Hi, one for you. A builder of carton-packing machines wants a rodless air cylinder to push cartons across the line, and will take 1,000 a year. The machines run three shifts in cardboard dust on dry, unoiled air at up to 7.9 bar. Their fitters have hand tools and little time, so play from wear has to come out on site without new parts. The stroke is 190.5 mm. I need 700 N of working push at full pressure and speeds up to 1.5 m/s. It must stop its own load at both ends: 30 kg at 0.5 m/s, 10 kg at 1 m/s or 3 kg at 1.5 m/s.

The load usually runs on its own rails, and they're never true to the cylinder. Allow for 1.5 mm to either side, 2.5 mm of height in all and 2.5 degrees of nod each way. Some customers rest tooling on it instead, so it has to take 750 N straight down, even with all of it over one row of the load screws. Those are M6, 45 mm apart across and 80 mm along. Each end face needs four M6 threads on a 54 mm square. Ports are G1/4, both on the same side, and their position switches drop into 5 mm T-slots. The space is 550 long, 80 wide and 120 high, hoses aside, and one fitter has to lift it in, so keep it under 5 kg.

I'd like it built for about €190 in parts and labour. We have mills, lathes, saws, presses and welding here. We also have regular suppliers for castings, forgings, sheet metal, extrusions, plastic and rubber mouldings, grinding, plating and anodising, so use whichever you like.

**Design reasoning**

**Getting 700 N out of a closed tube**

The push sets the bore. A 32 mm piston has 804 mm², which gives 635 N at 7.9 bar, too little before friction. The next usual size is 40 mm. I lose a small segment of it to a flat, which leaves 1,248 mm² and 986 N. I allow about 50 N for friction, so some 936 N reaches the load. A jammed carton still sees the whole thrust, so every piece in the path must take at least 986 N.

The force can leave the tube in three ways. A magnetic coupling seals perfectly, but it must hold more than 986 N or it lets go at a jam, and a plain round tube gives no support to 750 N over one row of screws. A cable through glands wears its seals and stretches. I choose a slotted barrel with a web from the piston through the slot, and a steel band that shuts the slot from inside. It will weep a little, metal on metal. I accept that for a rigid drive.

The barrel is 6063 aluminium, extruded. Its section is about 1,950 mm² over 430.5 mm, or 2.3 kg. In steel it would be 6.6 kg and break the mass limit alone. The die also gives the bearing tracks and switch slots almost free, where milling them from solid would eat the cost target. It is extruded with the slot shut. The 5 mm slot is milled next, and the bore, left 0.3 mm under per side, is sized last, so that any spring in the metal is cut away. Anodising gives the seals a wearing surface.

**Parting the bands and laying them back**

The inner band is hard 301 stainless, 12.5 x 0.3 mm, lying as a chord across the top of the bore. Over the slot's broken edges it spans 5.4 mm. At a cushion peak of 27 bar it bends to 0.75 x 2.7 x (5.4/0.3)² = 656 MPa. The slot opens slightly under pressure and raises that. Yield is 1,400 MPa, but fatigue is still to be worked out.

Under the web this band dips 5.1 mm while an outer dust band, 17 x 0.2 mm, rises 6.2 mm. I let both spring to a 120 mm radius, which puts 193,000 x 0.3/240 = 241 MPa in the inner one at every pass. A 60 mm radius would save about 10 mm at each end of the carriage and double the stress. There is length to spare, so I keep 120 mm. The inner wave is then 148 mm long, which sets the yoke at 152 mm. Acetal ramps and shoes guide the bands, moulded because their curves would be slow to mill.

The length adds up as 60 mm of caps, 216 mm of piston, 24 mm for bosses and bumpers, and the stroke: 490.5 mm.

Yoke, web and piston core are one extrusion. A separate piston would need a joint inside a web only 4 mm thick. The piston ends are turned and pinned in, each with a lip seal and an acetal wear ring.

**Carrying the load and taking up wear**

The thrust acts 43 mm above the bore axis and pitches the carriage with 42 N m. The bearing rods at one end and the wear ring at the other share it over 163 mm, about 260 N each. A ball rail would be stiffer, but it costs more, dislikes carton dust and duplicates the load's own rails. I use two 7 mm acetal rods in the barrel's tracks.

Weight over one row of screws is harder. With the side float at its end, 750 N acts 24.6 mm from the middle, outside the rods at 14.5 mm. The near rod becomes a fulcrum, and the piston holds the carriage down against the bore's roof with 750 x 10.05/14.5 = 520 N. That rod carries 1,270 N, or 1.2 MPa on its projected area. At 0.5 m/s that is 0.6 MPa m/s; dry acetal bears about 0.1 continuously, so duty and rod material must be settled.

The rods sit under two cheeks, clamped on the yoke by four 1/4-20 cross bolts through upright slots. The slots give 0.7 mm either way. At 5 N m each bolt pulls about 3.9 kN, so at a friction of 0.15 a cheek holds 2.3 kN. To take up wear, the fitter slackens the bolts, lays a 0.1 mm feeler under each rod, lifts the yoke until the wear rings touch the roof, presses the cheeks down and tightens.

**Letting crooked rails be crooked**

A rigid plate would force the rails' error into the bearings, and a rubber mount would give along the stroke too. I separate the motions. A slider floats sideways on sleeves over the inner two cross bolts, a bronze block rises in its window, and a pin through the block lets the plate nod. Thrust still passes face to face, at 986/(7.8 x 6) = 21 MPa on the block. The plate is a ribbed extrusion, with the ribs milled down to two lugs.

**Stopping**

The hardest stop, 10 kg at 1 m/s, is 5 J. Rubber alone has 2 mm to work in, and 5 J over 2 mm is 2,500 N on the load. Outside shock absorbers would need room and brackets. So a brass spigot on each cap enters the piston and traps air over about 29 mm, and a needle meters it out. The mean is (5/0.029 + 986)/1,094 mm² = 1.06 MPa, or 10.6 bar. I design for a peak of 27 bar, an estimate still to be tested. That puts 3.4 kN on a cap, 840 N on each of its four M5 screws. It also brakes carriage and load with 2.7 x 1,094 - 986 = 1,970 N, for which mount and bearings must be worked out.

The caps are milled from 6061 bar. A casting would still need every bore and drilling cut, and pores could leak into them. The rear cap is the other hand, which keeps both ports on one side. At 1.5 m/s the air moves at 42 m/s in the 7.5 mm cross drilling. There is no wiring in the unit. Two magnets in the piston, one towards each side, work the switches.

**Putting it together**

The inner band is threaded through the yoke, a ramp is slipped over each of its ends, and the piston ends are pinned. The greased carriage slides into the barrel and the caps go on. Rods, cheeks, outer band, end blocks, wipers and covers follow from above and from the ends. A wire hook draws each band taut while a set screw locks it. The mount goes in last. In service, a worn rod slides out along its track once a cover is off.

**Check**

- Stroke: met, 190.5 mm to first touch of the bumpers.
- 700 N push: met at 7.9 bar with the load on its own rails, about 936 N. With 750 N resting on one row, 700 N is left only below a friction of (936 - 700)/(1,270 + 520) = 0.13: to be tested, with slicker rods if it's higher. At 6 bar only about 700 N is left.
- 1.5 m/s, and the three stopping loads: to be tested.
- Side and height: met, with 2.05 mm each way and 3 mm.
- Nod: met, 2.9 degrees, with the cheeks at mid-slot or lower, which is where wear moves them. Cheeks set more than 0.5 mm above mid-slot would leave under 2.5 degrees.
- 750 N over one row: not shown yet. The tightest place is a lug: if it worked alone and without the pin's help, it would see about 185 MPa at its knee and 230 MPa beside the pin's hole, against a yield near 240 MPa. That leaves 4%, without the hole's notch or the press fit, so the lugs must be thickened or worked out with the pin.
- Space: met, 490.5 x 72 x 103 mm, and under 115 mm high with the plate lifted and tilted.
- Mass: met, about 4 kg estimated.
- Screw patterns, ports, switch slots: met, at 45 x 80 and 54 mm, G1/4 and 5 mm. Switching itself is to be tested.
- Wear taken up with hand tools: met for the rods and the tops of the wear rings, up to 0.6 mm of wear in all. At 0.7 mm the cheeks would touch the barrel, and the slots end there too. The wear rings have 0.3 mm over the bore's floor, so the cheeks must be reset before the rods wear that far. The mount's block, pin and sleeves have no take-up: missed there until one is added.
- Three shifts, dust and dry air: to be tested. Wipers, the outer band and grease serve them.
- €190: not costed, quotes are needed. The extrusions, mouldings and plain rods serve it.

Other weak spots are the band's slight leak, inch cross bolts among metric screws, and no brake, so nothing holds the load when the air is dumped. I must ask the buyer whether he needs a brake and has inch keys; if not, M6 bolts fit the holes.

design.py (build123d, millimetres) builds the pieces and their assembly, and ends with product, the parts list, where each made piece names the folder of its shop programs. Its other words: bodies: what moves as one, the first standing still; joins: how the copies of a body hold; joints: a tree, each at 0 in the pose drawn; holds_by: the pair that keeps a setting, or hand, or load; flexible: thin and springy; stops: copies that meet at the end of a range; order: each copy with the way it comes from, and how far; show: about six seconds of the product at work; bends: pressed aside as the other moves; in_place: wound, tied or threaded where it sits; carries: the load of its use; yearly: how many are made in a year; spec: the ratings, loads, sizes and flows of such a product; drives: what moves each axis; tools: tool points with their payload. Part 1 of 2:

FILE: design.py
"""Rodless band cylinder, 40 mm bore, 7.5 inch stroke, with swivel mount.

The barrel runs along y. Heights are taken from the bore's axis.
"""
import math

from build123d import *


# Main sizes
BORE_R = 20
STROKE = 190.5
DEAD_LENGTH = 300
LENGTH = DEAD_LENGTH + STROKE
CARRIAGE_Y = DEAD_LENGTH / 2  # middle of the carriage at the front stop
AXIS_Z = 39.5  # bore axis above the caps' undersides
FLAT = 1  # the inner band lies as a chord this far inside the bore
PRESS = 0.08  # interference of the knurled brass rings
POINT = 140  # angle of the drills' points
PITCH = {4: 0.7, 5: 0.8, 6: 1}  # ISO coarse threads
CLEAR_M5 = 5.5

# Sealing bands: flat strips of spring temper, 1400 MPa yield
OUTER_BAND_W, OUTER_T = 17, 0.2
INNER_BAND_W, BEVEL = 12.5, 17  # its edges are ground to the slope of the bore
INNER_T = 0.3
INNER_INSET, OUTER_INSET = 0.5, 4  # band ends behind the caps' faces
BAND_R, BAND_SLOPE = 120, 10  # radius and angle at which the carriage parts the bands: 240 MPa in the inner one
CREST = 24  # half length over which they stay parted
INNER_Z = BORE_R - FLAT
BLOCK_H = 5.9
OUTER_Z = INNER_Z + INNER_T + BLOCK_H
BAR, CUSHION_BAR = 7.9, 27  # supply, 115 psi, and the peak in a cushion that stops its rated load against 4 bar of back pressure

# Caps
CAP, CAP_T = 72, 30
CAP_TOP = CAP - AXIS_Z
CAP_MID = CAP_TOP - CAP / 2
MOUNT_PITCH = 54  # four M6 holes for foot brackets
MOUNT_DEPTH = 12
CAP_SCREWS = [(side * x, z) for x, z in ((19.75, 16.5), (15, -25)) for side in (-1, 1)]
CBORE_D, CBORE_DEPTH = 11, 6.2
STEP_W, STEP_DEPTH = 40, 3.5
STEP_Z = CAP_TOP - STEP_DEPTH
NOTCH_W = 22
CLAMP_PITCH = 30
CLAMP_THREAD = 8.5
BOSS_R, BOSS_L, BOSS_LEAD = 19.85, 10, 0.5  # pilot in the bore
CORD, CORD_ROOT_R, CORD_GROOVE, CORD_Y = 2.5, 18, 3.5, 6  # O-ring 35 x 2.5 and its groove
BUMPER_D, BUMPER_BORE, BUMPER_T, BUMPER_SINK = 24.5, 15, 3, 1
BUMPER_GAP = 4  # lets air out to the piston's whole face
RECESS_D = 25  # seat of the bumper
RECESS_Y = BOSS_L - BUMPER_SINK
AIR_D, AIR_DEPTH, CROSS_D = 8, 29, 7.5  # main passage and the cross drilling to the port
PORT_Y = -CAP_T / 2
PORT_D, PORT_PITCH, PORT_THREAD = 13.16, 1.337, 12
PORT_DRILL, PORT_DEPTH = 11.8, 15

# Cushions
SPIGOT_D, SPIGOT_L, SOCKET_DEPTH = 14, 39, 6  # a hexagon key in its bore drives it
SHANK_D, SHANK_PITCH, SHANK_L = 12, 1, 14  # M12 x 1
NECK_D, NECK_L = 10.6, 2  # relief of that thread
SHANK_THREAD = BUMPER_SINK + SHANK_L + 1.5 * SHANK_PITCH
SHANK_DEPTH = SHANK_THREAD + 2 * SHANK_PITCH
SPIGOT_NOSE, SPIGOT_TIP_D = 3, 12.4  # lead-in for the cushion seal
NEEDLE_Z = -15  # needle and bleed hole, under the port
BLEED_D, BLEED_DEPTH = 2.5, 27
SEAT_D, SEAT_X, SEAT_DEPTH = 3, 6, 37.5
NEEDLE_M, NEEDLE_PITCH, NEEDLE_THREAD_X = 6, 0.75, 12  # M6 x 0.75
GLAND_D, GLAND_X = 8, 22  # bore for the needle's O-ring
COLLAR_D, COLLAR_L, COLLAR_BORE = 10, 4, 5.7  # knurled; keeps the needle captive
LINK_D, LINK_X, LINK_DEPTH = 3.5, 9, 38.5  # drilling from the needle to the port
BALL_D, BALL_SEAT_D, BALL_DEPTH = 4, 3.95, 5  # its plug
TAPER_TIP, TAPER_TOP = (1.8, -3.5), (4.2, 3.5)  # diameter and place from the seat
NEEDLE_THREAD, RELIEF_D = (7, 14), 4.8
NEEDLE_BODY, NEEDLE_BODY_D = (17, 23.75), 7.85
NEEDLE_CORD, NEEDLE_GROOVE, NEEDLE_RING_AT = 1.5, 2.1, 20.5  # O-ring 5.5 x 1.5
STEM_D, NEEDLE_END = 5.5, 27.5
DRIVER_W, DRIVER_DEPTH = 1, 1.5  # screwdriver slot
NEEDLE_OPEN, NEEDLE_TURNS = 1, 3  # turns off the seat: as set, and at most

# Band clamps. A wire hook in the slit over the block draws the block, and with it the inner band, taut, and the outer set screw
# locks them; the same hook then draws the outer band by its eye, and the inner set screw locks that.
CLAMP_T, CLAMP_PLAY = 4, 0.3
CLAMP_LEG, CLAMP_GROOVE_W, CLAMP_GROOVE_Z = 3.6, 18.4, -1.8
CSK_D, CSK_PROUD = 9, 0.8
SET_PITCH, SET_L, SET_MOUTH = 10, 6, 4.5  # M4 set screws, tightened to 0.8 N m
BLOCK_W = 21.6
PAD_L, PAD_H = 24, 0.7  # bears on the inner band
STUD_D, STUD_L, STUD_HOLE = 3, 1.5, 3.2  # on the pad, through a hole in the inner band
STUD_ROOM_D, STUD_ROOM_DEPTH = 6, 2  # in the notch's floor: the block can be drawn 1.5 either way
HOOK_W, HOOK_SPAN, HOOK_DEPTH = 4, (1.5, 8), 3  # pocket for the hook in the block's top, from either end
EYE_W, EYE_SPAN = 5, (6, 14)  # in the outer band, from the cap's face; the outer set screw passes through it

# Barrel
BARREL_L = LENGTH - 2 * CAP_T
BARREL_W, BARREL_TOP, TOP_W, SHOULDER_Z = 66, 26, 42, 15
BARREL_BOTTOM, BOTTOM_W, HIP_Z = -31.5, 38, -10
BARREL_EDGE_R = 1.5
TRACK_X, TRACK_Z, TRACK_R = 14.5, 27.3, 3.75
BAND_SEAT_W = 17.4
SLOT_W, SLOT_EDGE = 5, 0.2  # 7.9 bar opens it by 0.2; its edges are broken under the band
BORE_STOCK = 0.3  # the bore and the band's seat are sized to H9 in one pass, after slotting
SEAT_RELIEF = 0.1  # behind the inner band: its edges touch first, and the air keeps them on a bore that is up to 0.08 wider a side
INNER_SEAT_Z = INNER_Z + INNER_T + SEAT_RELIEF
STRIP_W, STRIP_H, STRIP_X, STRIP_PLAY = 3, 4, 6, 0.3  # magnetic strips, which hold both bands
SWITCH_MOUTH, SWITCH_ROOT, SWITCH_DEPTH, SWITCH_LIP = 5.2, 6.6, 5, 1.2  # 5 mm T-slots for drop-in cylinder switches
BARREL_THREAD = 14
BORE_LEAD, LEAD_ANGLE = 1.2, 20  # lead-in: a mouth of 42.4 for seals of 41

# Yoke, in one piece with the piston's core
YOKE_L, YOKE_W, YOKE_TOP, YOKE_FOOT = 152, 28, 55, 26.7  # width and top are those of the cheeks
BRACKET_W, BRACKET_TOP = 24, 49.5  # the channel between the cheeks
FOOT_W, FOOT_ZS = 20.4, (28, 31)  # it narrows to pass between the bearing rods
CHANNEL_W, CHANNEL_STOCK = 20.1, 0.3  # milled to width, so that the bolts clamp on blocks and sleeves
TROUGH_W, FLOOR_Z, LEDGE_Z = 18, 30.2, 33  # way of the outer band
WEB_W = SLOT_W - 1
CORE_R, CORE_BORE, CORE_STOCK, CORE_SEAT = 15, 20, 0.25, 24  # both ends are reamed for the pistons' tails
HOOD_W, HOOD_R, HOOD_TOP = 21, 19.2, 18.3
TUNNEL_W, TUNNEL_FLOOR, TUNNEL_ROOF, OPENING_W = 16.5, 11.8, 15.7, 14  # way of the inner band
BRIDGE, BRIDGE_R = 28, 5.5  # half length of the web, and its corners
BOLT_Z, BOLT_PITCH, BOLT_HOLE = 43, 30, 6.6
BOLT_YS = [(k - 1.5) * BOLT_PITCH for k in range(4)]
DIE_R = 0.5  # corners of the extruded sections

CHEEK_L, CHEEK_SLOT, WING_R = YOKE_L - 0.2, 1.2, 5.6
CHEEK_LIP_X, CHEEK_LIP_Z = 10.2, BRACKET_TOP + 1  # covers the yoke's wall
ROD_D, ROD_L, ROD_SEAT_R = 7, YOKE_L - 1, 3.6
ROD_Z = TRACK_Z - TRACK_R + ROD_D / 2

# Band guides. The piston ends trap the ramps, and the outer band its shoe.
GUIDE_W, SHOE_L, SHOE_T = 13.5, 60, 1.2
PEG_D, PEG_L, PEG_HOLE = 2.8, 2, 3.2  # pegs, free in their holes, that take the outer band's drag
SHOE_PEGS = (-16, 16)
RAMP_L, RAMP_HOLLOW, RAMP_WALL, RAMP_GAP = YOKE_L / 2 - 0.5, 31, 1.5, 0.4
RAMP_TOE, RAMP_LAND = SHOE_L / 2 + 3, 0.5
RAIL_W, RAIL_H, RAIL_GAP = 16.1, 3.6, 13.1  # over and between the two rails that tie a ramp to its roof
HOLD_W, HOLD_L, HOLD_GAP = 17.5, 12, 0.4  # the hold-down shoes lay the outer band back and stand behind the wipers
HOLD_SOLE_W = 15.5  # the trough keeps the shoe's top square; its sole runs free in the barrel's band seat
HOLD_WALL, HOLD_RIB, HOLD_DEPTH = 2, 3.4, 4.5
HOLD_PEG, HOLD_HOLE, HOLD_PEG_L = 3.1, 3, 3  # pressed into the end block
DRAFT = 1

# Piston ends
HEAD_R, HEAD_L = 19.4, 32
TAIL_D, TAIL_L = CORE_BORE - 0.08, 22
PIN_Y = 15  # cross pin in the tail
SPRING_PIN_D, SPRING_PIN_L, SPRING_PIN_WALL, SPRING_PIN_CHAMFER, SPRING_PIN_SLOT = 4, 30, 0.8, 0.75, 0.48  # ISO 8752
SEAL_ROOT_R, SEAL_GROOVE = 15, (22, 29)  # from the shoulder
SEAL_H, SEAL_HEEL, SEAL_LIP, SEAL_BITE = 6.6, 2.5, 1.2, 0.5
WEAR_ROOT_R, WEAR_GROOVE = 18.4, (3, 19.2)
WEAR_R, WEAR_W, WEAR_SPLIT = 19.9, 16, 2
WEAR_UNDER, WEAR_TOP = 19.7, INNER_Z - 0.4  # clear of the band, and of the bore's floor until the rods have worn by 0.3
POCKET_D, POCKET_DEPTH = 16, 38  # takes the cushion spigot
CUSHION_D, CUSHION_GROOVE, CUSHION_H = 22, (23.2, 29), 5
RETAINER_D, RETAINER_BORE, RETAINER_T = 24, 18, HEAD_L - CUSHION_GROOVE[1]  # knurled ring that keeps the cushion seal in
MAGNET_D, MAGNET_L, MAGNET_X, MAGNET_HOLE, MAGNET_DEPTH = 6, 12, 14.2, 6.1, 12.2  # poled along the barrel: 6 mT in the switch slot
EDGE = 0.5  # lead-in chamfers

# End blocks, covers and wipers
END_BLOCK, END_BLOCK_L, END_BLOCK_THREAD = 20, 48, 12  # drawn bar, h11
COVER_EDGE_R = 0.4
COVER_T, FLARE_R, FLARE_WALL, TOE_T = 2.5, 9, 1.6, 1
TOE_Z = YOKE_FOOT
TAB_W, TAB_L, TAB_T = 18, 6, 1.8
LOBE_R, LOBE_L, NOSE_R = 3.5, 9.8, 3.35
LOBE_Z = TRACK_Z + 0.4  # the lobes stay clear of the tracks as the rods wear
FIN_W, FIN_L = 37.4, 10.5  # over the two fins beside the lobes
LOBE_WALL, LOBE_CORE_L = 1.6, 10.8
WIPER_TOP, WIPER_L = 35.5, 11
WIPER_LIP, WIPER_TIP, WIPER_BITE, WIPER_CLEAR = 2, 0.4, 0.3, 0.5  # only its lip bears on the band

# Swivel mount. The pin ties both lugs and turns in a bronze block, which rises in the slider's window; 990 N press with 21 MPa at most.
PLATE_W, PLATE_L, PLATE_T, PLATE_TOP = 60, 137, 5, 63.5
PLATE_HOLE, PLATE_HOLES = 7, (45, 80)
SWIVEL_Z, SWIVEL_D, SWIVEL_HOLE = BOLT_Z, 8, 7.98  # m6 pin in reamed holes, 0.03 tight
LUG_W, LUG_GAP, LUG_R = 16, 6.3, 8
LUG_KNEE, LUG_FLARE, LUG_BLEND = 7, 6.5, 6.5  # above the sleeves the lugs widen at 45 degrees
LUG_ROOT = PLATE_TOP - PLATE_T - SWIVEL_Z
SLIDE_BLOCK, SLIDE_BLOCK_T, SLIDE_BLOCK_BORE, SLIDE_BLOCK_R = 12, 6, 8.05, 2.1
LIFT, WINDOW_PLAY, WINDOW_R = 3, 0.1, 2
SLIDER_W, SLIDER_L, SLIDER_H, WAIST_W, WAIST_PLAY = LUG_W, 46, 22, 6, 1.2  # the lugs rock in its waist
SLEEVE_D, SLEEVE_L, SLEEVE_PLAY, SLEEVE_EDGE = 9.5, 20, 0.08, 0.2
SIDE_FLOAT = (CHANNEL_W - SLIDER_W) / 2
ROCK = 2.9

# Cross bolts: 1/4-20 x 1-1/2 socket screws with jam nuts, tightened to 5 N m
BOLT_D, BOLT_L, BOLT_HEAD_D, BOLT_KEY, BOLT_LEAD = 6.35, 38.1, 9.53, 4.76, 1.27
NUT_AF, NUT_T = 11.1, 4


def d_outline(radius, y=0):
    """The bore's outline, a circle with a flat under the inner band, across the axis at y."""
    with BuildSketch(Plane.XZ.offset(-y)) as outline:
        Circle(radius)
        with Locations((0, radius)):
            Rectangle(2 * radius, 2 * FLAT, mode=Mode.SUBTRACT)
    return outline.sketch


def d_body(rows):
    """A solid of that outline through rows of (y, radius), y rising."""
    with BuildPart() as body:
        for (y0, r0), (y1, r1) in zip(rows, rows[1:]):
            if r0 == r1:
                extrude(d_outline(r1, y1), y1 - y0)
            elif y1 > y0:
                loft([d_outline(r0, y0), d_outline(r1, y1)], ruled=True)
    return body.part


def point_length(d):
    return d / 2 / math.tan(math.radians(POINT / 2))


def stepped_hole(*steps, pointed=True):
    """A hole down -z through steps of (diameter, depth), which ends in the drill's point."""
    corners, top = [(0, 0)], 0
    for d, depth in steps:
        corners += [(d / 2, -top), (d / 2, -depth)]
        top = depth
    with BuildPart() as hole:
        with BuildSketch(Plane.XZ):
            Polygon(*corners, (0, -top - pointed * point_length(steps[-1][0])), align=None)
        revolve(axis=Axis.Z)
    return hole.part


def pilot_depth(m, depth):
    return depth + 2 * PITCH[m]


def tapped_hole(m, depth):
    return stepped_hole((m, depth), (m - PITCH[m], pilot_depth(m, depth)))


def facing(origin, way):
    """The place of a hole or screw whose mouth or head looks that way."""
    return Plane(origin, z_dir=way).location


def band_wave(rise):
    """Half of the wave that the carriage makes in a band: (y, height) from the crest's end out to the flat."""
    slope = math.radians(BAND_SLOPE)
    run, drop = BAND_R * math.sin(slope), math.copysign(BAND_R * (1 - math.cos(slope)), rise)
    straight = abs(rise - 2 * drop) / math.tan(slope)
    return [(CREST, rise), (CREST + run, rise - drop), (CREST + run + straight, drop), (CREST + 2 * run + straight, 0)]


OUTER_RISE = FLOOR_Z + SHOE_T - OUTER_Z
INNER_RISE = TUNNEL_FLOOR + RAIL_H - SHOE_T - INNER_T - INNER_Z


def from_faces(distance):
    """The two places along a band that lie so far behind the caps' faces."""
    return (distance - CARRIAGE_Y, LENGTH - CARRIAGE_Y - distance)


def band(width, top_width, thickness, rise, inset):
    """A flat spring strip as it lies round the carriage; the origin is on its underside, in the middle of the wave."""
    ends, middle = from_faces(inset), thickness / 2
    with BuildPart() as strip:
        with BuildLine(Plane.YZ) as run:
            for side, end in zip((-1, 1), ends):
                a, b, c, d = [(side * y, z + middle) for y, z in band_wave(rise)]
                TangentArc(a, b, tangent=(side, 0))
                Line(b, c)
                TangentArc(d, c, tangent=(-side, 0))
                Line(d, (end, middle))
            Line((-CREST, rise + middle), (CREST, rise + middle))
        with BuildSketch(Plane.XZ.offset(-ends[0])):
            Polygon((-width / 2, 0), (width / 2, 0), (top_width / 2, thickness), (-top_width / 2, thickness), align=None)
        sweep(path=run.wire())
    return strip.part


def make_outer_band():
    with BuildPart() as strip:
        add(band(OUTER_BAND_W, OUTER_BAND_W, OUTER_T, OUTER_RISE, OUTER_INSET))
        with BuildSketch():
            with Locations(*[(0, y) for y in from_faces(sum(EYE_SPAN) / 2)]):
                SlotOverall(EYE_SPAN[1] - EYE_SPAN[0], EYE_W, rotation=90)
        extrude(amount=1, both=True, mode=Mode.SUBTRACT)
    return strip.part


def make_inner_band():
    """Both edges are bevelled from end to end."""
    with BuildPart() as strip:
        add(band(INNER_BAND_W, INNER_BAND_W - 2 * INNER_T / math.tan(math.radians(BEVEL)), INNER_T, INNER_RISE, INNER_INSET))
        with Locations(*[(0, y, 0) for y in from_faces(CAP_T / 2)]):
            Hole(STUD_HOLE / 2)
    return strip.part


def bore_section(stock=0):
    """The bore with the flat behind the inner band."""
    with BuildSketch() as section:
        Circle(BORE_R - stock)
        with Locations((0, INNER_SEAT_Z - stock)):
            Rectangle(2 * BORE_R, BORE_R, align=(Align.CENTER, Align.MIN), mode=Mode.SUBTRACT)
    return section.sketch


def sized_section():
    """The finished bore, with the broken edges of the slot."""
    with BuildSketch() as section:
        add(bore_section())
        with Locations((0, INNER_SEAT_Z)):
            Trapezoid(SLOT_W + 2 * SLOT_EDGE, 2 * SLOT_EDGE, 45, align=(Align.CENTER, Align.MIN))
    return section.sketch


def barrel_section():
    """As extruded: the slot is still shut and the bore is undersize."""
    half = [(BOTTOM_W / 2, BARREL_BOTTOM), (BARREL_W / 2, HIP_Z), (BARREL_W / 2, SHOULDER_Z), (TOP_W / 2, BARREL_TOP)]
    with BuildSketch() as section:
        Polygon(*half, *[(-x, z) for x, z in reversed(half)], align=None)
        fillet(section.vertices(), BARREL_EDGE_R)
        with PolarLocations(BARREL_W / 2 - SWITCH_DEPTH, 2):
            Rectangle(SWITCH_DEPTH, SWITCH_MOUTH, align=(Align.MIN, Align.CENTER), mode=Mode.SUBTRACT)
            RectangleRounded(SWITCH_DEPTH - SWITCH_LIP, SWITCH_ROOT, DIE_R, align=(Align.MIN, Align.CENTER), mode=Mode.SUBTRACT)
        with Locations((-TRACK_X, TRACK_Z), (TRACK_X, TRACK_Z)):
            Circle(TRACK_R, mode=Mode.SUBTRACT)
        with Locations((0, OUTER_Z)):
            Rectangle(BAND_SEAT_W, BLOCK_H, align=(Align.CENTER, Align.MIN), mode=Mode.SUBTRACT)
        with Locations((-STRIP_X, OUTER_Z), (STRIP_X, OUTER_Z)):
            Rectangle(STRIP_W + STRIP_PLAY, 2 * STRIP_H, mode=Mode.SUBTRACT)
        add(bore_section(BORE_STOCK), mode=Mode.SUBTRACT)
    return section.sketch


LEAD_L = (BORE_LEAD + FLAT) / math.tan(math.radians(LEAD_ANGLE))


def make_barrel():
    with BuildPart() as barrel:
        extrude(Plane.XZ * barrel_section(), BARREL_L / 2, both=True)
        with Locations((0, 0, BORE_R)):
            Box(SLOT_W, BARREL_L, BORE_R, mode=Mode.SUBTRACT)
        extrude(Plane.XZ * sized_section(), BARREL_L / 2, both=True, mode=Mode.SUBTRACT)
        for end in (-1, 1):
            with Locations(facing((0, end * BARREL_L / 2, 0), (0, -end, 0))):  # lead-in for the seals
                Cone(BORE_R + BORE_LEAD, INNER_Z, LEAD_L, align=(Align.CENTER, Align.CENTER, Align.MIN), mode=Mode.SUBTRACT)
            with Locations(*[facing((x, end * BARREL_L / 2, z), (0, end, 0)) for x, z in CAP_SCREWS]):
                add(tapped_hole(5, BARREL_THREAD), mode=Mode.SUBTRACT)
    return barrel.part


def make_front_cap():
    """The face that bears on the barrel is y = 0; port and needle are in the side at +x."""
    side, groove = CAP / 2, (CORD_Y - CORD_GROOVE / 2, CORD_Y + CORD_GROOVE / 2)
    with BuildPart() as cap:
        with BuildSketch(Plane.XZ):
            with Locations((0, CAP_MID)):
                Rectangle(CAP, CAP)
            with Locations((0, STEP_Z)):
                Rectangle(STEP_W, CAP, align=(Align.CENTER, Align.MIN), mode=Mode.SUBTRACT)
            with Locations((0, INNER_Z)):
                Rectangle(NOTCH_W, CAP, align=(Align.CENTER, Align.MIN), mode=Mode.SUBTRACT)
        extrude(amount=CAP_T)
        add(d_body([(0, BOSS_R), (groove[0], BOSS_R), (groove[0], CORD_ROOT_R), (groove[1], CORD_ROOT_R), (groove[1], BOSS_R),
                    (BOSS_L - BOSS_LEAD, BOSS_R), (BOSS_L, BOSS_R - BOSS_LEAD)]))
        # outer face: screws and mounting holes
        with Locations(*[facing((x, -CAP_T, z), (0, -1, 0)) for x, z in CAP_SCREWS]):
            CounterBoreHole(CLEAR_M5 / 2, CBORE_D / 2, CBORE_DEPTH)
        with Locations(Plane.XZ.offset(CAP_T) * Pos(0, CAP_MID)):
            with GridLocations(MOUNT_PITCH, MOUNT_PITCH, 2, 2):
                add(tapped_hole(6, MOUNT_DEPTH), mode=Mode.SUBTRACT)
        with Locations((-CLAMP_PITCH / 2, PORT_Y, STEP_Z), (CLAMP_PITCH / 2, PORT_Y, STEP_Z)):
            add(tapped_hole(5, CLAMP_THREAD), mode=Mode.SUBTRACT)
        with Locations((0, PORT_Y, INNER_Z)):
            Hole(STUD_ROOM_D / 2, STUD_ROOM_DEPTH)
        # main passage, from the port through the spigot
        with Locations(facing((0, BOSS_L, 0), (0, 1, 0))):
            add(stepped_hole((RECESS_D, BUMPER_SINK), (SHANK_D, SHANK_THREAD), (SHANK_D - SHANK_PITCH, SHANK_DEPTH), (AIR_D, AIR_DEPTH)), mode=Mode.SUBTRACT)
        with Locations(facing((side, PORT_Y, 0), (1, 0, 0))):
            add(stepped_hole((PORT_D, PORT_THREAD), (PORT_DRILL, PORT_DEPTH)), mode=Mode.SUBTRACT)
            add(stepped_hole((CROSS_D, side)), mode=Mode.SUBTRACT)
        # cushion bypass: bleed hole, needle seat and the link up to the port
        with Locations(facing((0, BOSS_L, NEEDLE_Z), (0, 1, 0))):
            add(stepped_hole((BLEED_D, BLEED_DEPTH)), mode=Mode.SUBTRACT)
        with Locations(facing((side, PORT_Y, NEEDLE_Z), (1, 0, 0))):
            add(stepped_hole((COLLAR_D, COLLAR_L), (GLAND_D, side - GLAND_X), (NEEDLE_M, side - NEEDLE_THREAD_X),
                             (NEEDLE_M - NEEDLE_PITCH, side - SEAT_X), (SEAT_D, SEAT_DEPTH)), mode=Mode.SUBTRACT)
        with Locations(facing((LINK_X, PORT_Y, -AXIS_Z), (0, 0, -1))):
            add(stepped_hole((BALL_SEAT_D, BALL_DEPTH), (LINK_D, LINK_DEPTH)), mode=Mode.SUBTRACT)
    return cap.part


def make_rear_cap():
    """The other hand, so that both ports lie on one side."""
    with BuildPart() as cap:
        add(mirror(make_front_cap(), Plane.YZ, mode=Mode.PRIVATE))
    return cap.part


def make_clamp_plate():
    with BuildPart() as plate:
        with BuildSketch(Plane.XZ):
            Rectangle(STEP_W - CLAMP_PLAY, CLAMP_T, align=(Align.CENTER, Align.MIN))
            Rectangle(NOTCH_W - CLAMP_PLAY, CLAMP_LEG, align=(Align.CENTER, Align.MAX))
            with Locations((0, CLAMP_GROOVE_Z)):
                Rectangle(CLAMP_GROOVE_W, CLAMP_LEG, align=(Align.CENTER, Align.MAX), mode=Mode.SUBTRACT)
        extrude(amount=CAP_T / 2, both=True)
        with Locations((0, 0, CLAMP_T)):
            with GridLocations(CLAMP_PITCH, 0, 2, 1):
                CounterSinkHole(CLEAR_M5 / 2, CSK_D / 2, counter_sink_angle=90)
            with GridLocations(0, SET_PITCH, 1, 2):
                CounterSinkHole(2, SET_MOUTH / 2, counter_sink_angle=90)  # M4
    return plate.part


def make_band_block():
    with BuildPart() as block:
        Box(INNER_BAND_W, PAD_L, PAD_H, align=(Align.CENTER, Align.CENTER, Align.MIN))
        with Locations((0, 0, PAD_H)):
            Box(BLOCK_W, CAP_T, BLOCK_H - PAD_H, align=(Align.CENTER, Align.CENTER, Align.MIN))
        Cylinder(STUD_D / 2, STUD_L, align=(Align.CENTER, Align.CENTER, Align.MAX))
        chamfer(block.edges().sort_by(Axis.Z)[0], EDGE)
        with BuildSketch(Plane.XY.offset(BLOCK_H)):
            with GridLocations(0, CAP_T - sum(HOOK_SPAN), 1, 2):
                SlotOverall(HOOK_SPAN[1] - HOOK_SPAN[0], HOOK_W, rotation=90)
        extrude(amount=-HOOK_DEPTH, mode=Mode.SUBTRACT)
    return block.part


def turned(*corners):
    """A round piece from its half section, as (diameter, z)."""
    with BuildPart() as piece:
        with BuildSketch(Plane.XZ):
            Polygon(*[(d / 2, z) for d, z in corners], align=None)
        revolve(axis=Axis.Z)
    return piece.part


def make_spigot():
    with BuildPart() as spigot:
        add(turned((AIR_D, -SHANK_L), (SHANK_D - 2 * EDGE, -SHANK_L), (SHANK_D, EDGE - SHANK_L), (SHANK_D, -NECK_L), (NECK_D, -NECK_L), (NECK_D, 0),
                   (SPIGOT_D, 0), (SPIGOT_D, SPIGOT_L - SPIGOT_NOSE), (SPIGOT_TIP_D, SPIGOT_L), (AIR_D, SPIGOT_L)))
        with BuildSketch(Plane.XY.offset(SPIGOT_L)):
            RegularPolygon(AIR_D / 2, 6, major_radius=False)
        extrude(amount=-SOCKET_DEPTH, mode=Mode.SUBTRACT)
    return spigot.part


def make_needle():
    """z = 0 is where the taper meets its seat."""
    (start, end), (front, back) = NEEDLE_THREAD, NEEDLE_BODY
    groove = (NEEDLE_RING_AT - NEEDLE_GROOVE / 2, NEEDLE_RING_AT + NEEDLE_GROOVE / 2)
    with BuildPart() as needle:
        add(turned((0, TAPER_TIP[1]), TAPER_TIP, TAPER_TOP, (TAPER_TOP[0], start), (NEEDLE_M - 2 * EDGE, start), (NEEDLE_M, start + EDGE), (NEEDLE_M, end),
                   (RELIEF_D, end), (RELIEF_D, front), (NEEDLE_BODY_D - 2 * EDGE, front), (NEEDLE_BODY_D, front + EDGE), (NEEDLE_BODY_D, groove[0]), (STEM_D, groove[0]),
                   (STEM_D, groove[1]), (NEEDLE_BODY_D, groove[1]), (NEEDLE_BODY_D, back), (STEM_D, back), (STEM_D, NEEDLE_END), (0, NEEDLE_END)))
        with Locations((0, 0, NEEDLE_END)):
            Box(2 * STEM_D, DRIVER_W, 2 * DRIVER_DEPTH, mode=Mode.SUBTRACT)
    return needle.part


def pressed_ring(outside, bore, length):
    return turned((bore, 0), (outside - EDGE, 0), (outside, EDGE), (outside, length), (bore, length))


def make_needle_collar():
    return pressed_ring(COLLAR_D + PRESS, COLLAR_BORE, COLLAR_L)


def make_seal_retainer():
    return pressed_ring(RETAINER_D + PRESS, RETAINER_BORE, RETAINER_T)


def make_bumper():
    with BuildPart() as bumper:
        with BuildSketch():
            Circle(BUMPER_D / 2)
            Circle(BUMPER_BORE / 2, mode=Mode.SUBTRACT)
            Rectangle(BUMPER_D, BUMPER_GAP, align=(Align.MIN, Align.CENTER), mode=Mode.SUBTRACT)
        extrude(amount=BUMPER_T)
    return bumper.part


def yoke_section():
    with BuildSketch() as section:
        # piston core with the tunnel of the inner band
        Rectangle(HOOD_W, HOOD_TOP, align=(Align.CENTER, Align.MIN))
        Circle(HOOD_R, mode=Mode.INTERSECT)
        Circle(CORE_R)
        Rectangle(WEB_W, YOKE_FOOT, align=(Align.CENTER, Align.MIN))
        Circle(CORE_BORE / 2 - CORE_STOCK, mode=Mode.SUBTRACT)
        with Locations((0, TUNNEL_FLOOR)):
            RectangleRounded(TUNNEL_W, TUNNEL_ROOF - TUNNEL_FLOOR, DIE_R / 2, align=(Align.CENTER, Align.MIN), mode=Mode.SUBTRACT)
        # channel, with the trough of the outer band
        half = [(FOOT_W / 2, YOKE_FOOT), (FOOT_W / 2, FOOT_ZS[0]), (BRACKET_W / 2, FOOT_ZS[1]), (BRACKET_W / 2, BRACKET_TOP)]
        Polygon(*half, *[(-x, z) for x, z in reversed(half)], align=None)
        for width, z in ((TROUGH_W, FLOOR_Z), (CHANNEL_W - 2 * CHANNEL_STOCK, LEDGE_Z)):
            with Locations((0, z)):
                Rectangle(width, YOKE_TOP, align=(Align.CENTER, Align.MIN), mode=Mode.SUBTRACT)
        web_roots = section.vertices().filter_by(lambda v: abs(abs(v.X) - WEB_W / 2) < 0.01)
        fillet(section.vertices().group_by(Axis.Y)[-1] + web_roots, DIE_R)
    return section.sketch


def make_yoke():
    with BuildPart() as yoke:
        extrude(Plane.XZ * yoke_section(), YOKE_L / 2, both=True)
        with Locations((0, 0, LEDGE_Z)):
            Box(CHANNEL_W, YOKE_L, YOKE_TOP, align=(Align.CENTER, Align.CENTER, Align.MIN), mode=Mode.SUBTRACT)
        # beyond the bridge, floor, web and roof are cut away, so that the bands can close
        for width, z in ((TROUGH_W, HOOD_TOP), (OPENING_W, TUNNEL_ROOF - 1)):
            with BuildSketch(Plane.XY.offset(z)):
                with GridLocations(0, 2 * BRIDGE + YOKE_L, 1, 2):
                    RectangleRounded(width, YOKE_L, BRIDGE_R)
            extrude(amount=YOKE_TOP, mode=Mode.SUBTRACT)
        with Locations(*[facing((0, end * YOKE_L / 2, 0), (0, end, 0)) for end in (-1, 1)]):
            CounterSinkHole(CORE_BORE / 2, CORE_BORE / 2 + EDGE, CORE_SEAT, counter_sink_angle=90)
        with Locations(*[facing((0, y, BOLT_Z), (1, 0, 0)) for y in BOLT_YS]):
            Hole(BOLT_HOLE / 2)
        with Locations(*[facing((0, end * (YOKE_L / 2 - PIN_Y), 0), (1, 0, 0)) for end in (-1, 1)]):
            Hole(SPRING_PIN_D / 2)
        with Locations(*[(0, y, FLOOR_Z) for y in SHOE_PEGS]):
            Hole(PEG_HOLE / 2, PEG_L + EDGE)
    return yoke.part


def cheek_section():
    """The right-hand one, as it stands on the yoke: a wall with a lip, and a wing over the track."""
    with BuildSketch() as section:
        with Locations((TRACK_X, ROD_Z)):
            Circle(WING_R)
        with Locations((BRACKET_W / 2, YOKE_FOOT)):
            Rectangle((YOKE_W - BRACKET_W) / 2, YOKE_TOP - YOKE_FOOT, align=Align.MIN)
            Rectangle(CAP, CAP, align=Align.MIN, mode=Mode.INTERSECT)
        with Locations((CHEEK_LIP_X, CHEEK_LIP_Z)):
            Rectangle(YOKE_W / 2 - CHEEK_LIP_X, YOKE_TOP - CHEEK_LIP_Z, align=Align.MIN)
        # the rod bears at the top of its seat, and has room to follow the track sideways
        with Locations((TRACK_X, ROD_Z + ROD_D / 2 - ROD_SEAT_R)):
            Circle(ROD_SEAT_R, mode=Mode.SUBTRACT)
        seat_edge = section.vertices().filter_by(lambda v: abs(v.X - BRACKET_W / 2) < 0.01).sort_by(Axis.Y)[0]
        fillet([*section.vertices().group_by(Axis.Y)[-1], seat_edge], DIE_R)
    return section.sketch


def make_cheek():
    with BuildPart() as cheek:
        extrude(Plane.XZ * cheek_section(), CHEEK_L / 2, both=True)
        with BuildSketch(Plane.YZ):
            with Locations(*[(y, BOLT_Z) for y in BOLT_YS]):
                SlotCenterToCenter(CHEEK_SLOT, BOLT_HOLE, rotation=90)
        extrude(amount=YOKE_W, mode=Mode.SUBTRACT)
    return cheek.part


def make_piston_end():
    """The shoulder is y = 0; the head points to -y."""
    rows = [(-HEAD_L, HEAD_R - EDGE), (EDGE - HEAD_L, HEAD_R)]
    for root, (near, far) in ((SEAL_ROOT_R, SEAL_GROOVE), (WEAR_ROOT_R, WEAR_GROOVE)):
        rows += [(-far, HEAD_R), (-far, root), (-near, root), (-near, HEAD_R)]
    with BuildPart() as end:
        with BuildSketch():
            Polygon((0, -HEAD_L), *[(r, y) for y, r in rows], (HEAD_R, 0), (TAIL_D / 2, 0), (TAIL_D / 2, TAIL_L - 1), (TAIL_D / 2 - 1, TAIL_L), (0, TAIL_L), align=None)
        revolve(axis=Axis.Y)
        # flats under the inner band, which also key the seal and the wear ring
        for radius, (near, far) in ((HEAD_R, (0, HEAD_L)), (SEAL_ROOT_R, SEAL_GROOVE), (WEAR_ROOT_R, WEAR_GROOVE)):
            with Locations((0, -far, radius - FLAT)):
                Box(2 * BORE_R, far - near, BORE_R, align=(Align.CENTER, Align.MIN, Align.MIN), mode=Mode.SUBTRACT)
        with Locations(facing((0, -HEAD_L, 0), (0, -1, 0))):
            add(stepped_hole((RETAINER_D, RETAINER_T), (CUSHION_D, HEAD_L - CUSHION_GROOVE[0]), (POCKET_D, POCKET_DEPTH)), mode=Mode.SUBTRACT)
        with Locations(facing((0, PIN_Y, 0), (1, 0, 0))):
            Hole(SPRING_PIN_D / 2)
        with Locations(facing((MAGNET_X, 0, 0), (0, 1, 0))):
            Hole(MAGNET_HOLE / 2, MAGNET_DEPTH)
    return end.part


def seal_rows():
    """Outside, bore and the two flanks of the U of the lip seal, as (y, radius); the heel is y = 0."""
    out, inside = BORE_R + SEAL_BITE, SEAL_ROOT_R - SEAL_BITE
    middle = (out + inside) / 2
    return ([(-SEAL_H, out), (-SEAL_HEEL, HEAD_R), (0, HEAD_R)], [(-SEAL_H, inside), (-SEAL_HEEL, SEAL_ROOT_R), (0, SEAL_ROOT_R)],
            [(-SEAL_H, out - SEAL_LIP), (-SEAL_HEEL, middle + EDGE)], [(-SEAL_H, inside + SEAL_LIP), (-SEAL_HEEL, middle - EDGE)])


def make_lip_seal():
    outside, bore, u_outer, u_inner = seal_rows()
    with BuildPart() as seal:
        add(d_body(outside))
        add(d_body(u_outer), mode=Mode.SUBTRACT)
        add(d_body(u_inner))
        add(d_body(bore), mode=Mode.SUBTRACT)
    return seal.part


def wear_section(y, inset):
    """Round above, where it bears, and oval below."""
    with BuildSketch(Plane.XZ.offset(-y)) as section:
        with BuildLine():
            CenterArc((0, 0), WEAR_R - inset, 0, 180)
            EllipticalCenterArc((0, 0), WEAR_R - inset, WEAR_UNDER - inset, start_angle=180, arc_size=180)
        make_face()
        with Locations((0, WEAR_TOP - inset)):
            Rectangle(2 * WEAR_R, WEAR_R, align=(Align.CENTER, Align.MIN), mode=Mode.SUBTRACT)
    return section.sketch


def make_wear_ring():
    """Its draft leaves it slightly crowned."""
    crown = WEAR_W / 2 * math.tan(math.radians(DRAFT / 2))
    rows = ((-WEAR_W / 2, crown), (0, 0), (WEAR_W / 2, crown))
    with BuildPart() as ring:
        loft([wear_section(y, inset) for y, inset in rows], ruled=True)
        loft([d_outline(WEAR_ROOT_R + inset, y) for y, inset in rows], ruled=True, mode=Mode.SUBTRACT)
        with Locations((0, 0, -WEAR_R)):
            Box(WEAR_SPLIT, WEAR_W, WEAR_R, mode=Mode.SUBTRACT)
    return ring.part


def make_band_shoe():
    """Lies on the bridge, at z = 0; the outer band runs over its crest."""
    tip = SHOE_T - BAND_R + math.sqrt(BAND_R**2 - (SHOE_L / 2 - CREST) ** 2)
    with BuildPart() as shoe:
        with BuildSketch(Plane.YZ):
            with BuildLine():
                Polyline((-SHOE_L / 2, tip), (-SHOE_L / 2, 0), (SHOE_L / 2, 0), (SHOE_L / 2, tip))
                Line((-CREST, SHOE_T), (CREST, SHOE_T))
                for end in (-1, 1):
                    TangentArc((end * CREST, SHOE_T), (end * SHOE_L / 2, tip), tangent=(end, 0))
            make_face()
        extrude(amount=GUIDE_W / 2, both=True)
        with Locations(*[(0, y, 0) for y in SHOE_PEGS]):
            Cylinder(PEG_D / 2, PEG_L, align=(Align.CENTER, Align.CENTER, Align.MAX))
    return shoe.part


def under_inner_band(gap):
    """The room that lies this far under the rising inner band; z = 0 is the tunnel's floor."""
    _, b, c, d = [(y, z + INNER_Z - TUNNEL_FLOOR - gap) for y, z in band_wave(INNER_RISE)]
    with BuildPart() as room:
        with BuildSketch(Plane.YZ):
            with BuildLine():
                Polyline(c, b, (RAMP_TOE, RAMP_LAND + RAMP_GAP - gap), (RAMP_TOE, -RAIL_H), (YOKE_L, -RAIL_H), (YOKE_L, d[1]), d)
                TangentArc(d, c, tangent=(-1, 0))
            make_face()
        extrude(amount=GUIDE_W, both=True)
    return room.part


def under_ramp_roof():
    """The way of the inner band between the rails."""
    crest, tip = RAIL_H - SHOE_T, BAND_R - math.sqrt(BAND_R**2 - (SHOE_L / 2 - CREST) ** 2)
    with BuildPart() as way:
        with BuildSketch(Plane.YZ):
            with BuildLine():
                Polyline((CREST, crest), (0, crest), (0, 0), (SHOE_L / 2, 0), (SHOE_L / 2, crest + tip))
                TangentArc((CREST, crest), (SHOE_L / 2, crest + tip), tangent=(1, 0))
            make_face()
        extrude(amount=RAIL_GAP / 2, both=True)
    return way.part


def make_band_ramp():
    """Its roof holds the inner band down under the bridge, and its ramp lifts it back to its seat; y is taken from the middle of the yoke."""
    height = INNER_Z - TUNNEL_FLOOR
    with BuildPart() as ramp:
        with BuildSketch():
            with Locations((0, YOKE_L / 4)):
                RectangleRounded(RAIL_W, RAMP_L, 1)
        extrude(amount=RAIL_H, taper=DRAFT)
        add(under_ramp_roof(), mode=Mode.SUBTRACT)
        with BuildSketch(Plane.XZ.offset(-SHOE_L / 2)):
            Trapezoid(RAIL_GAP + 2 * RAIL_H * math.tan(math.radians(DRAFT)), RAIL_H, 90 - DRAFT, rotation=180, align=(Align.CENTER, Align.MAX))
        extrude(amount=-YOKE_L, mode=Mode.SUBTRACT)
        with BuildPart():
            with BuildSketch():
                with Locations((0, YOKE_L / 4)):
                    Rectangle(GUIDE_W, RAMP_L)
            extrude(amount=height, taper=DRAFT)
            add(under_inner_band(RAMP_GAP), mode=Mode.INTERSECT)
        with BuildPart(mode=Mode.SUBTRACT) as hollow:
            with BuildSketch():
                with Locations((0, YOKE_L / 4 + RAMP_L / 2 - RAMP_WALL)):
                    RectangleRounded(GUIDE_W - 2 * RAMP_WALL, RAMP_HOLLOW, 1, align=(Align.CENTER, Align.MAX))
            extrude(amount=height, taper=DRAFT)
            add(under_inner_band(RAMP_GAP + RAMP_WALL), mode=Mode.INTERSECT)
            ceiling = hollow.faces().filter_by(lambda f: f.normal_at().Z > 0.9)
            fillet(ceiling.edges().filter_by(lambda e: sum(e in f.edges() for f in ceiling) == 1), RAMP_WALL / 4)
    return ramp.part


def make_hold_down_shoe():
    """Hangs under the end block, with its outer face at y = 0; its sole follows the outer band."""
    height, pocket_w = LEDGE_Z - OUTER_Z, (HOLD_W - HOLD_RIB) / 2 - HOLD_WALL
    bend_centre = (0, YOKE_L / 2 - band_wave(OUTER_RISE)[-1][0], OUTER_Z + OUTER_T / 2 + BAND_R)
    top = Plane.XY.offset(LEDGE_Z) * Pos(0, HOLD_L / 2)
    with BuildPart() as shoe:
        with BuildSketch(top):
            RectangleRounded(HOLD_W, HOLD_L, DIE_R)
        with BuildSketch(top * Pos(0, 0, -height)):
            RectangleRounded(HOLD_SOLE_W, HOLD_L - 2 * height * math.tan(math.radians(DRAFT / 2)), DIE_R)
        loft(ruled=True)
        with Locations(facing(bend_centre, (1, 0, 0))):
            Cylinder(BAND_R - OUTER_T / 2 - HOLD_GAP, YOKE_W, mode=Mode.INTERSECT)
        with BuildSketch(top):
            with GridLocations(HOLD_RIB + pocket_w, 0, 2, 1):
                RectangleRounded(pocket_w, HOLD_L - 2 * HOLD_WALL, 1)
        extrude(amount=-HOLD_DEPTH, taper=DRAFT, mode=Mode.SUBTRACT)
        fillet(shoe.edges().filter_by_position(Axis.Z, LEDGE_Z - HOLD_DEPTH - 0.01, LEDGE_Z - HOLD_DEPTH + 0.01), DIE_R)
        with Locations(top):
            Cylinder(HOLD_PEG / 2, HOLD_PEG_L, align=(Align.CENTER, Align.CENTER, Align.MIN))
        chamfer(shoe.edges().sort_by(Axis.Z)[-1], EDGE)
    return shoe.part


def make_bearing_rod():
    with BuildPart() as rod:
        Cylinder(ROD_D / 2, ROD_L)
    return rod.part


def make_end_block():
    """Its outer face is y = 0."""
    with BuildPart() as block:
        Box(END_BLOCK, END_BLOCK_L, END_BLOCK, align=(Align.CENTER, Align.MIN, Align.CENTER))
        with Locations(facing((0, YOKE_L / 2 + BOLT_YS[0], 0), (1, 0, 0))):
            Hole(BOLT_HOLE / 2)
        with Locations(facing((0, 0, 0), (0, -1, 0))):
            add(tapped_hole(5, END_BLOCK_THREAD), mode=Mode.SUBTRACT)
        with Locations(facing((0, HOLD_L / 2, -END_BLOCK / 2), (0, 0, -1))):
            add(stepped_hole((HOLD_HOLE, HOLD_PEG_L + EDGE)), mode=Mode.SUBTRACT)
    return block.part


FLARE_CENTRE = (-COVER_T - FLARE_R, TOE_Z + TOE_T + FLARE_R)


def wiper_pocket():
    """The hollow under the cover's flare"""
    with BuildPart() as pocket:
        with BuildSketch(Plane.XZ):
            with Locations((0, WIPER_TOP)):
                Rectangle(OUTER_BAND_W + 0.8, WIPER_TOP - OUTER_Z, align=(Align.CENTER, Align.MAX))
        extrude(amount=WIPER_L, taper=DRAFT)
        with Locations(facing((0, *FLARE_CENTRE), (1, 0, 0))):
            Cylinder(FLARE_R + FLARE_WALL, YOKE_W, mode=Mode.SUBTRACT)
    return pocket.part


def lobe_section(x, y, radius, height):
    """Round below, where it runs in the track, and oval above."""
    with BuildSketch(Plane.XZ.offset(-y) * Pos(x, LOBE_Z)) as section:
        with BuildLine():
            EllipticalCenterArc((0, 0), radius, height, start_angle=0, arc_size=180)
            CenterArc((0, 0), radius, 180, 180)
        make_face()
    return section.sketch


def make_end_cover():
    """Its back is y = 0; the toe points to -y."""
    reach = COVER_T + FLARE_R
    with BuildPart() as cover:
        with BuildSketch(Plane.XZ):
            with Locations((0, TOE_Z)):
                Rectangle(YOKE_W, YOKE_TOP - TOE_Z, align=(Align.CENTER, Align.MIN))
        extrude(amount=reach, taper=DRAFT / 2)
        with BuildSketch(Plane.YZ):
            with Locations(FLARE_CENTRE):
                Circle(FLARE_R)
                Rectangle(2 * FLARE_R, YOKE_TOP, align=(Align.CENTER, Align.MIN))
        extrude(amount=YOKE_W, both=True, mode=Mode.SUBTRACT)
        flanks = cover.edges().filter_by(lambda e: abs(e.center().X) > YOKE_W / 2 - 1 and e.center().Z > TOE_Z + TOE_T + EDGE)
        fillet((flanks + cover.edges().filter_by(lambda e: e.center().Z > YOKE_TOP - 1)).filter_by(lambda e: e.center().Y < -0.1), COVER_EDGE_R)
        with BuildSketch(Plane.XZ):
            with Locations((0, TOE_Z)):
                Rectangle(FIN_W, TOE_T, align=(Align.CENTER, Align.MIN))
        extrude(amount=FIN_L, taper=DRAFT / 2)
        # two lobes sweep the tracks and trap the bearing rods
        for x in (-TRACK_X, TRACK_X):
            with Locations(Plane.XZ.offset(LOBE_L) * Pos(x, LOBE_Z)):
                Sphere(NOSE_R, arc_size1=0, align=None)
            for wall, length, mode in ((0, LOBE_L, Mode.ADD), (LOBE_WALL, LOBE_CORE_L, Mode.SUBTRACT)):
                loft([lobe_section(x, 0, LOBE_R - wall, ROD_Z + WING_R - LOBE_Z - wall), lobe_section(x, -length, NOSE_R - wall, NOSE_R - wall)], ruled=True, mode=mode)
        add(wiper_pocket(), mode=Mode.SUBTRACT)
        # the tab lies on the end block and keeps the cover square
        with BuildSketch(Plane.XZ):
            with Locations((0, BOLT_Z + END_BLOCK / 2)):
                Rectangle(TAB_W, TAB_T, align=(Align.CENTER, Align.MIN))
        extrude(amount=-TAB_L, taper=DRAFT)
        with Locations(facing((0, 0, BOLT_Z), (0, -1, 0))):
            Hole(CLEAR_M5 / 2)
    return cover.part

def make_wiper():
    foot, lip = OUTER_Z + OUTER_T + WIPER_CLEAR, WIPER_CLEAR + WIPER_BITE
    with BuildPart() as wiper:
        with BuildSketch(Plane.YZ):
            with Locations((0, foot)):
                Rectangle(WIPER_L, WIPER_TOP - 0.1 - foot, align=(Align.MAX, Align.MIN))
            with Locations((-WIPER_L / 2, foot)):
                Polygon((-WIPER_LIP / 2, 0), (-WIPER_TIP / 2, -lip), (WIPER_TIP / 2, -lip), (WIPER_LIP / 2, 0), align=None)
            with Locations(FLARE_CENTRE):
                Circle(FLARE_R + FLARE_WALL, mode=Mode.SUBTRACT)
            with Locations((-WIPER_L, foot)):
                Rectangle(WIPER_L / 2, TOE_Z + 0.1 - foot, align=(Align.MIN, Align.MIN))
        extrude(amount=OUTER_BAND_W / 2, both=True)
    return wiper.part


def mount_section():
    """z = 0 is the swivel pin's axis."""
    with BuildSketch() as section:
        with Locations((0, LUG_ROOT)):
            Rectangle(LUG_W, LUG_ROOT + LUG_R, align=(Align.CENTER, Align.MAX))
            Rectangle(LUG_GAP, CAP, align=(Align.CENTER, Align.MAX), mode=Mode.SUBTRACT)
            Rectangle(PLATE_W, PLATE_T, align=(Align.CENTER, Align.MIN))
        fillet(section.vertices().group_by(Axis.Y)[1].filter_by(lambda v: abs(v.X) < LUG_W), 2 * DIE_R)
    return section.sketch


def make_mount_plate():
    half = [(LUG_R, 0), (LUG_R, LUG_KNEE), (LUG_R + LUG_FLARE, LUG_KNEE + LUG_FLARE), (LUG_R + LUG_FLARE, LUG_ROOT)]
    with BuildPart() as mount:
        extrude(Plane.XZ * mount_section(), PLATE_L / 2, both=True)
        # only two lugs are left of the ribs
        with BuildSketch(Plane.YZ) as side:
            Polygon(*half, *[(-y, z) for y, z in reversed(half)], align=None)
            fillet(side.vertices().group_by(Axis.Y)[1], LUG_BLEND)
            Circle(LUG_R)
            Circle(SWIVEL_HOLE / 2, mode=Mode.SUBTRACT)
            with Locations((0, LUG_ROOT)):
                Rectangle(PLATE_L, PLATE_T, align=(Align.CENTER, Align.MIN))
        extrude(amount=PLATE_W, both=True, mode=Mode.INTERSECT)
        with GridLocations(*PLATE_HOLES, 2, 2):
            Hole(PLATE_HOLE / 2)
    return mount.part


def waist_flank():
    """One side of the slider's waist, as (y, z) from the bottom up: it follows the lug's edge."""
    y, knee, top = LUG_R + WAIST_PLAY, LUG_KNEE - WAIST_PLAY * math.tan(math.radians(45 / 2)), (LIFT + SLIDER_H) / 2
    return [(y, top - SLIDER_H), (y, knee), (y + top - knee, top)]


def make_slider():
    """Floats sideways on the sleeves; the origin is on the swivel pin's axis at its lowest."""
    flank = waist_flank()
    with BuildPart() as slider:
        with BuildSketch(Plane.YZ):
            with Locations((0, LIFT / 2)):
                Rectangle(SLIDER_L, SLIDER_H)
                RectangleRounded(SLIDE_BLOCK + WINDOW_PLAY, SLIDE_BLOCK + LIFT, WINDOW_R, mode=Mode.SUBTRACT)
            with Locations(*[(y, 0) for y in BOLT_YS[1:3]]):
                Circle(SLEEVE_D / 2, mode=Mode.SUBTRACT)
        extrude(amount=SLIDER_W / 2, both=True)
        for side in (-1, 1):
            with BuildSketch(Plane.YZ.offset(side * WAIST_W / 2)):
                Polygon(*flank, *[(-y, z) for y, z in reversed(flank)], align=None)
            extrude(amount=side * SLIDER_W, mode=Mode.SUBTRACT)
    return slider.part


def slide_block_outline():
    with BuildSketch() as outline:
        Rectangle(SLIDE_BLOCK, SLIDE_BLOCK)
        fillet(outline.vertices(), SLIDE_BLOCK_R)
    return outline.sketch


def make_slide_block():
    with BuildPart() as block:
        extrude(slide_block_outline(), SLIDE_BLOCK_T / 2, both=True)
        Hole(SLIDE_BLOCK_BORE / 2)
    return block.part


def make_sleeve():
    with BuildPart() as sleeve:
        Cylinder((SLEEVE_D - SLEEVE_PLAY) / 2, SLEEVE_L)
        chamfer(sleeve.edges().filter_by(GeomType.CIRCLE), SLEEVE_EDGE)
        Hole(BOLT_HOLE / 2)
    return sleeve.part


# Bought parts


def screw(outline, key, top, depth):
    """A screw from its turned blank, with a hexagon socket sunk from z = top."""
    with BuildPart() as piece:
        add(outline)
        with BuildSketch(Plane.XY.offset(top)):
            RegularPolygon(key / 2, 6, major_radius=False)
        extrude(amount=-depth, mode=Mode.SUBTRACT)
    return piece.part


def socket_screw(d, length, head, key):
    return screw(turned((0, -length), (d - 1.2, -length), (d, 0.6 - length), (d, 0), (head, 0), (head, d - 0.5), (head - 0.8, d), (0, d)), key, d, 0.55 * d)


def make_cap_screw():
    return socket_screw(5, 35, 8.5, 4)


def make_cross_bolt():
    return socket_screw(BOLT_D, BOLT_L, BOLT_HEAD_D, BOLT_KEY)


def make_clamp_screw():
    return screw(turned((0, -12), (4, -12), (5, -11.5), (5, -2.8), (10, -0.3), (10, 0), (0, 0)), 3, 0, 2.2)


def make_set_screw():
    return screw(turned((0, -SET_L), (3.1, -SET_L), (4, 0.45 - SET_L), (4, 0), (0, 0)), 2, 0, 2.3)


def make_cover_screw():
    with BuildPart() as blank:
        with BuildSketch(Plane.XZ):
            with BuildLine():
                Polyline((1.9, 2.75), (0, 2.75), (0, -12), (1.9, -12), (2.5, -11.4), (2.5, 0), (4.75, 0), (4.75, 0.4))
                RadiusArc((1.9, 2.75), (4.75, 0.4), 5.2)
            make_face()
        revolve(axis=Axis.Z)
    return screw(blank.part, 3, 2.75, 1.7)


def make_jam_nut():
    with BuildPart() as nut:
        with BuildSketch():
            RegularPolygon(NUT_AF / 2, 6, major_radius=False)
        extrude(amount=NUT_T)
        add(turned((BOLT_D, 0), (NUT_AF - 0.2, 0), (NUT_AF + 2, 0.6), (NUT_AF + 2, NUT_T - 0.6), (NUT_AF - 0.2, NUT_T), (BOLT_D, NUT_T)), mode=Mode.INTERSECT)
    return nut.part


def make_swivel_pin():
    with BuildPart() as pin:
        Cylinder(SWIVEL_D / 2, LUG_W, align=(Align.CENTER, Align.CENTER, Align.MIN))
        chamfer(pin.edges().filter_by(GeomType.CIRCLE), 0.8)
    return pin.part


def make_spring_pin():
    with BuildPart() as pin:
        with Locations((0, 0, -SPRING_PIN_L / 2)):
            Cylinder(SPRING_PIN_D / 2, SPRING_PIN_L)
            chamfer(pin.edges().filter_by(GeomType.CIRCLE), SPRING_PIN_CHAMFER, 0.5 * SPRING_PIN_WALL)
            Cylinder(SPRING_PIN_D / 2 - SPRING_PIN_WALL, SPRING_PIN_L, mode=Mode.SUBTRACT)
        with Locations((0, -SPRING_PIN_D / 2, -SPRING_PIN_L / 2)):
            Box(SPRING_PIN_SLOT, SPRING_PIN_D, SPRING_PIN_L, mode=Mode.SUBTRACT)
    return pin.part


def make_ball():
    with BuildPart() as ball:
        Sphere(BALL_D / 2)
    return ball.part


def make_magnet():
    with BuildPart() as magnet:
        Cylinder(MAGNET_D / 2, MAGNET_L, align=(Align.CENTER, Align.CENTER, Align.MIN))
    return magnet.part


def make_magnet_strip():
    with BuildPart() as strip:
        Box(STRIP_W, BARREL_L - 1, STRIP_H, align=(Align.CENTER, Align.CENTER, Align.MAX))
    return strip.part


def make_needle_ring():
    with BuildPart() as ring:
        Torus((STEM_D + NEEDLE_CORD) / 2, NEEDLE_CORD / 2)
    return ring.part


def make_cap_ring():
    """A round O-ring, as it lies in the flatted groove of the cap's boss."""
    radius = CORD_ROOT_R + CORD / 2
    path = d_outline(radius).face()
    with BuildPart() as ring:
        with BuildSketch(Plane.YZ):
            with Locations((0, -radius)):
                Circle(CORD / 2)
        sweep(path=path.fillet_2d(2 * CORD, path.vertices().group_by(Axis.Z)[-1]).outer_wire())
    return ring.part


def make_cushion_seal():
    """Seals with its back at z = 0; air that comes from behind lifts it and passes the notches in its front."""
    with BuildPart() as seal:
        add(turned((SPIGOT_D + 0.8, 0), (CUSHION_D - 1, 0), (CUSHION_D - 1, CUSHION_H), (CUSHION_D - 4, CUSHION_H), (CUSHION_D - 5, CUSHION_H / 2),
                   (SPIGOT_D + 1.4, CUSHION_H - 1), (SPIGOT_D - 0.8, CUSHION_H - 1.5)))
        with Locations((0, 0, CUSHION_H)):
            with PolarLocations(CUSHION_D / 2 - 1, 6):
                Box(2.4, 3, 2, mode=Mode.SUBTRACT)
    return seal.part


# Places: each pair is the front one and the rear one
ENDS = (Rot(0, 0, 0), Rot(0, 0, 180))
BARREL_AT = Pos(0, LENGTH / 2, AXIS_Z)
CARRIAGE_AT = Pos(0, CARRIAGE_Y, AXIS_Z)
CAPS_AT = [BARREL_AT * end * Pos(0, -BARREL_L / 2, 0) for end in ENDS]
CLAMPS_AT = [cap * Pos(0, PORT_Y, 0) for cap in CAPS_AT]
YOKE_ENDS_AT = [CARRIAGE_AT * end * Pos(0, -YOKE_L / 2, 0) for end in ENDS]
PORT_YS = (CAP_T + PORT_Y, LENGTH - CAP_T - PORT_Y)
NEEDLE_X = SEAT_X + NEEDLE_OPEN * NEEDLE_PITCH
BALL_Z = BALL_DEPTH - math.sqrt(BALL_D**2 - LINK_D**2) / 2
X, Y = (1, 0, 0), (0, 1, 0)
BACK = (0, -1, 0)

if __name__ == "__main__":
    piston_end, lip_seal, wear_ring, cushion_seal, retainer = make_piston_end(), make_lip_seal(), make_wear_ring(), make_cushion_seal(), make_seal_retainer()
    clamp_plate, band_block, spigot, bumper = make_clamp_plate(), make_band_block(), make_spigot(), make_bumper()
    needle, needle_ring, collar, ball, cap_ring = make_needle(), make_needle_ring(), make_needle_collar(), make_ball(), make_cap_ring()
    ramp, cheek, rod, hold_down = make_band_ramp(), make_cheek(), make_bearing_rod(), make_hold_down_shoe()
    end_block, cover, wiper = make_end_block(), make_end_cover(), make_wiper()
    cap_screw, clamp_screw, set_screw, cover_screw = make_cap_screw(), make_clamp_screw(), make_set_screw(), make_cover_screw()
    bolt, nut, sleeve, spring_pin, magnet, strip = make_cross_bolt(), make_jam_nut(), make_sleeve(), make_spring_pin(), make_magnet(), make_magnet_strip()
    assembly = Compound(children=[
        BARREL_AT * make_barrel(),  # Barrel-1
        *[BARREL_AT * Pos(x, 0, OUTER_Z) * strip for x in (-STRIP_X, STRIP_X)],  # Magnet strip
        CARRIAGE_AT * Pos(0, 0, INNER_Z) * make_inner_band(),  # Inner band-1
        CARRIAGE_AT * Pos(0, 0, OUTER_Z) * make_outer_band(),  # Outer band-1
        CAPS_AT[0] * make_front_cap(),  # Front cap-1
        CAPS_AT[1] * make_rear_cap(),  # Rear cap-1
        *[cap * facing((x, CBORE_DEPTH - CAP_T, z), BACK) * cap_screw for cap in CAPS_AT for x, z in CAP_SCREWS],  # Cap screw
        *[cap * Pos(0, CORD_Y, 0) * cap_ring for cap in CAPS_AT],  # Cap O-ring
        *[cap * facing((0, RECESS_Y, 0), Y) * spigot for cap in CAPS_AT],  # Cushion spigot
        *[cap * facing((0, RECESS_Y, 0), Y) * bumper for cap in CAPS_AT],  # Bumper
        *[facing((NEEDLE_X, y, AXIS_Z + NEEDLE_Z), X) * needle for y in PORT_YS],  # Cushion needle
        *[facing((NEEDLE_X + NEEDLE_RING_AT, y, AXIS_Z + NEEDLE_Z), X) * needle_ring for y in PORT_YS],  # Needle O-ring
        *[facing((CAP / 2 - COLLAR_L, y, AXIS_Z + NEEDLE_Z), X) * collar for y in PORT_YS],  # Needle collar
        *[Pos(LINK_X, y, BALL_Z) * ball for y in PORT_YS],  # Plug ball
        *[clamp * Pos(0, 0, INNER_Z + INNER_T) * band_block for clamp in CLAMPS_AT],  # Band block
        *[clamp * Pos(0, 0, STEP_Z) * clamp_plate for clamp in CLAMPS_AT],  # Clamp plate
        *[clamp * Pos(side * CLAMP_PITCH / 2, 0, STEP_Z + CLAMP_T + CSK_PROUD) * clamp_screw for clamp in CLAMPS_AT for side in (-1, 1)],  # Clamp screw
        *[clamp * Pos(0, side * SET_PITCH / 2, OUTER_Z + band_t + SET_L) * set_screw for clamp in CLAMPS_AT for side, band_t in ((-1, 0), (1, OUTER_T))],  # Band set screw
        CARRIAGE_AT * make_yoke(),  # Yoke-1
        *[end * piston_end for end in YOKE_ENDS_AT],  # Piston end
        *[end * Pos(SPRING_PIN_L / 2, PIN_Y, 0) * Rot(0, 90, 0) * spring_pin for end in YOKE_ENDS_AT],  # Spring pin
        *[end * Pos(0, -SEAL_GROOVE[0], 0) * lip_seal for end in YOKE_ENDS_AT],  # Lip seal
        *[end * Pos(0, -sum(WEAR_GROOVE) / 2, 0) * wear_ring for end in YOKE_ENDS_AT],  # Wear ring
        *[end * facing((0, -CUSHION_GROOVE[0], 0), BACK) * cushion_seal for end in YOKE_ENDS_AT],  # Cushion seal
        *[end * facing((0, -CUSHION_GROOVE[1], 0), BACK) * retainer for end in YOKE_ENDS_AT],  # Seal retainer
        *[end * facing((MAGNET_X, -MAGNET_DEPTH, 0), Y) * magnet for end in YOKE_ENDS_AT],  # Sensing magnet
        CARRIAGE_AT * Pos(0, 0, FLOOR_Z) * make_band_shoe(),  # Band shoe-1
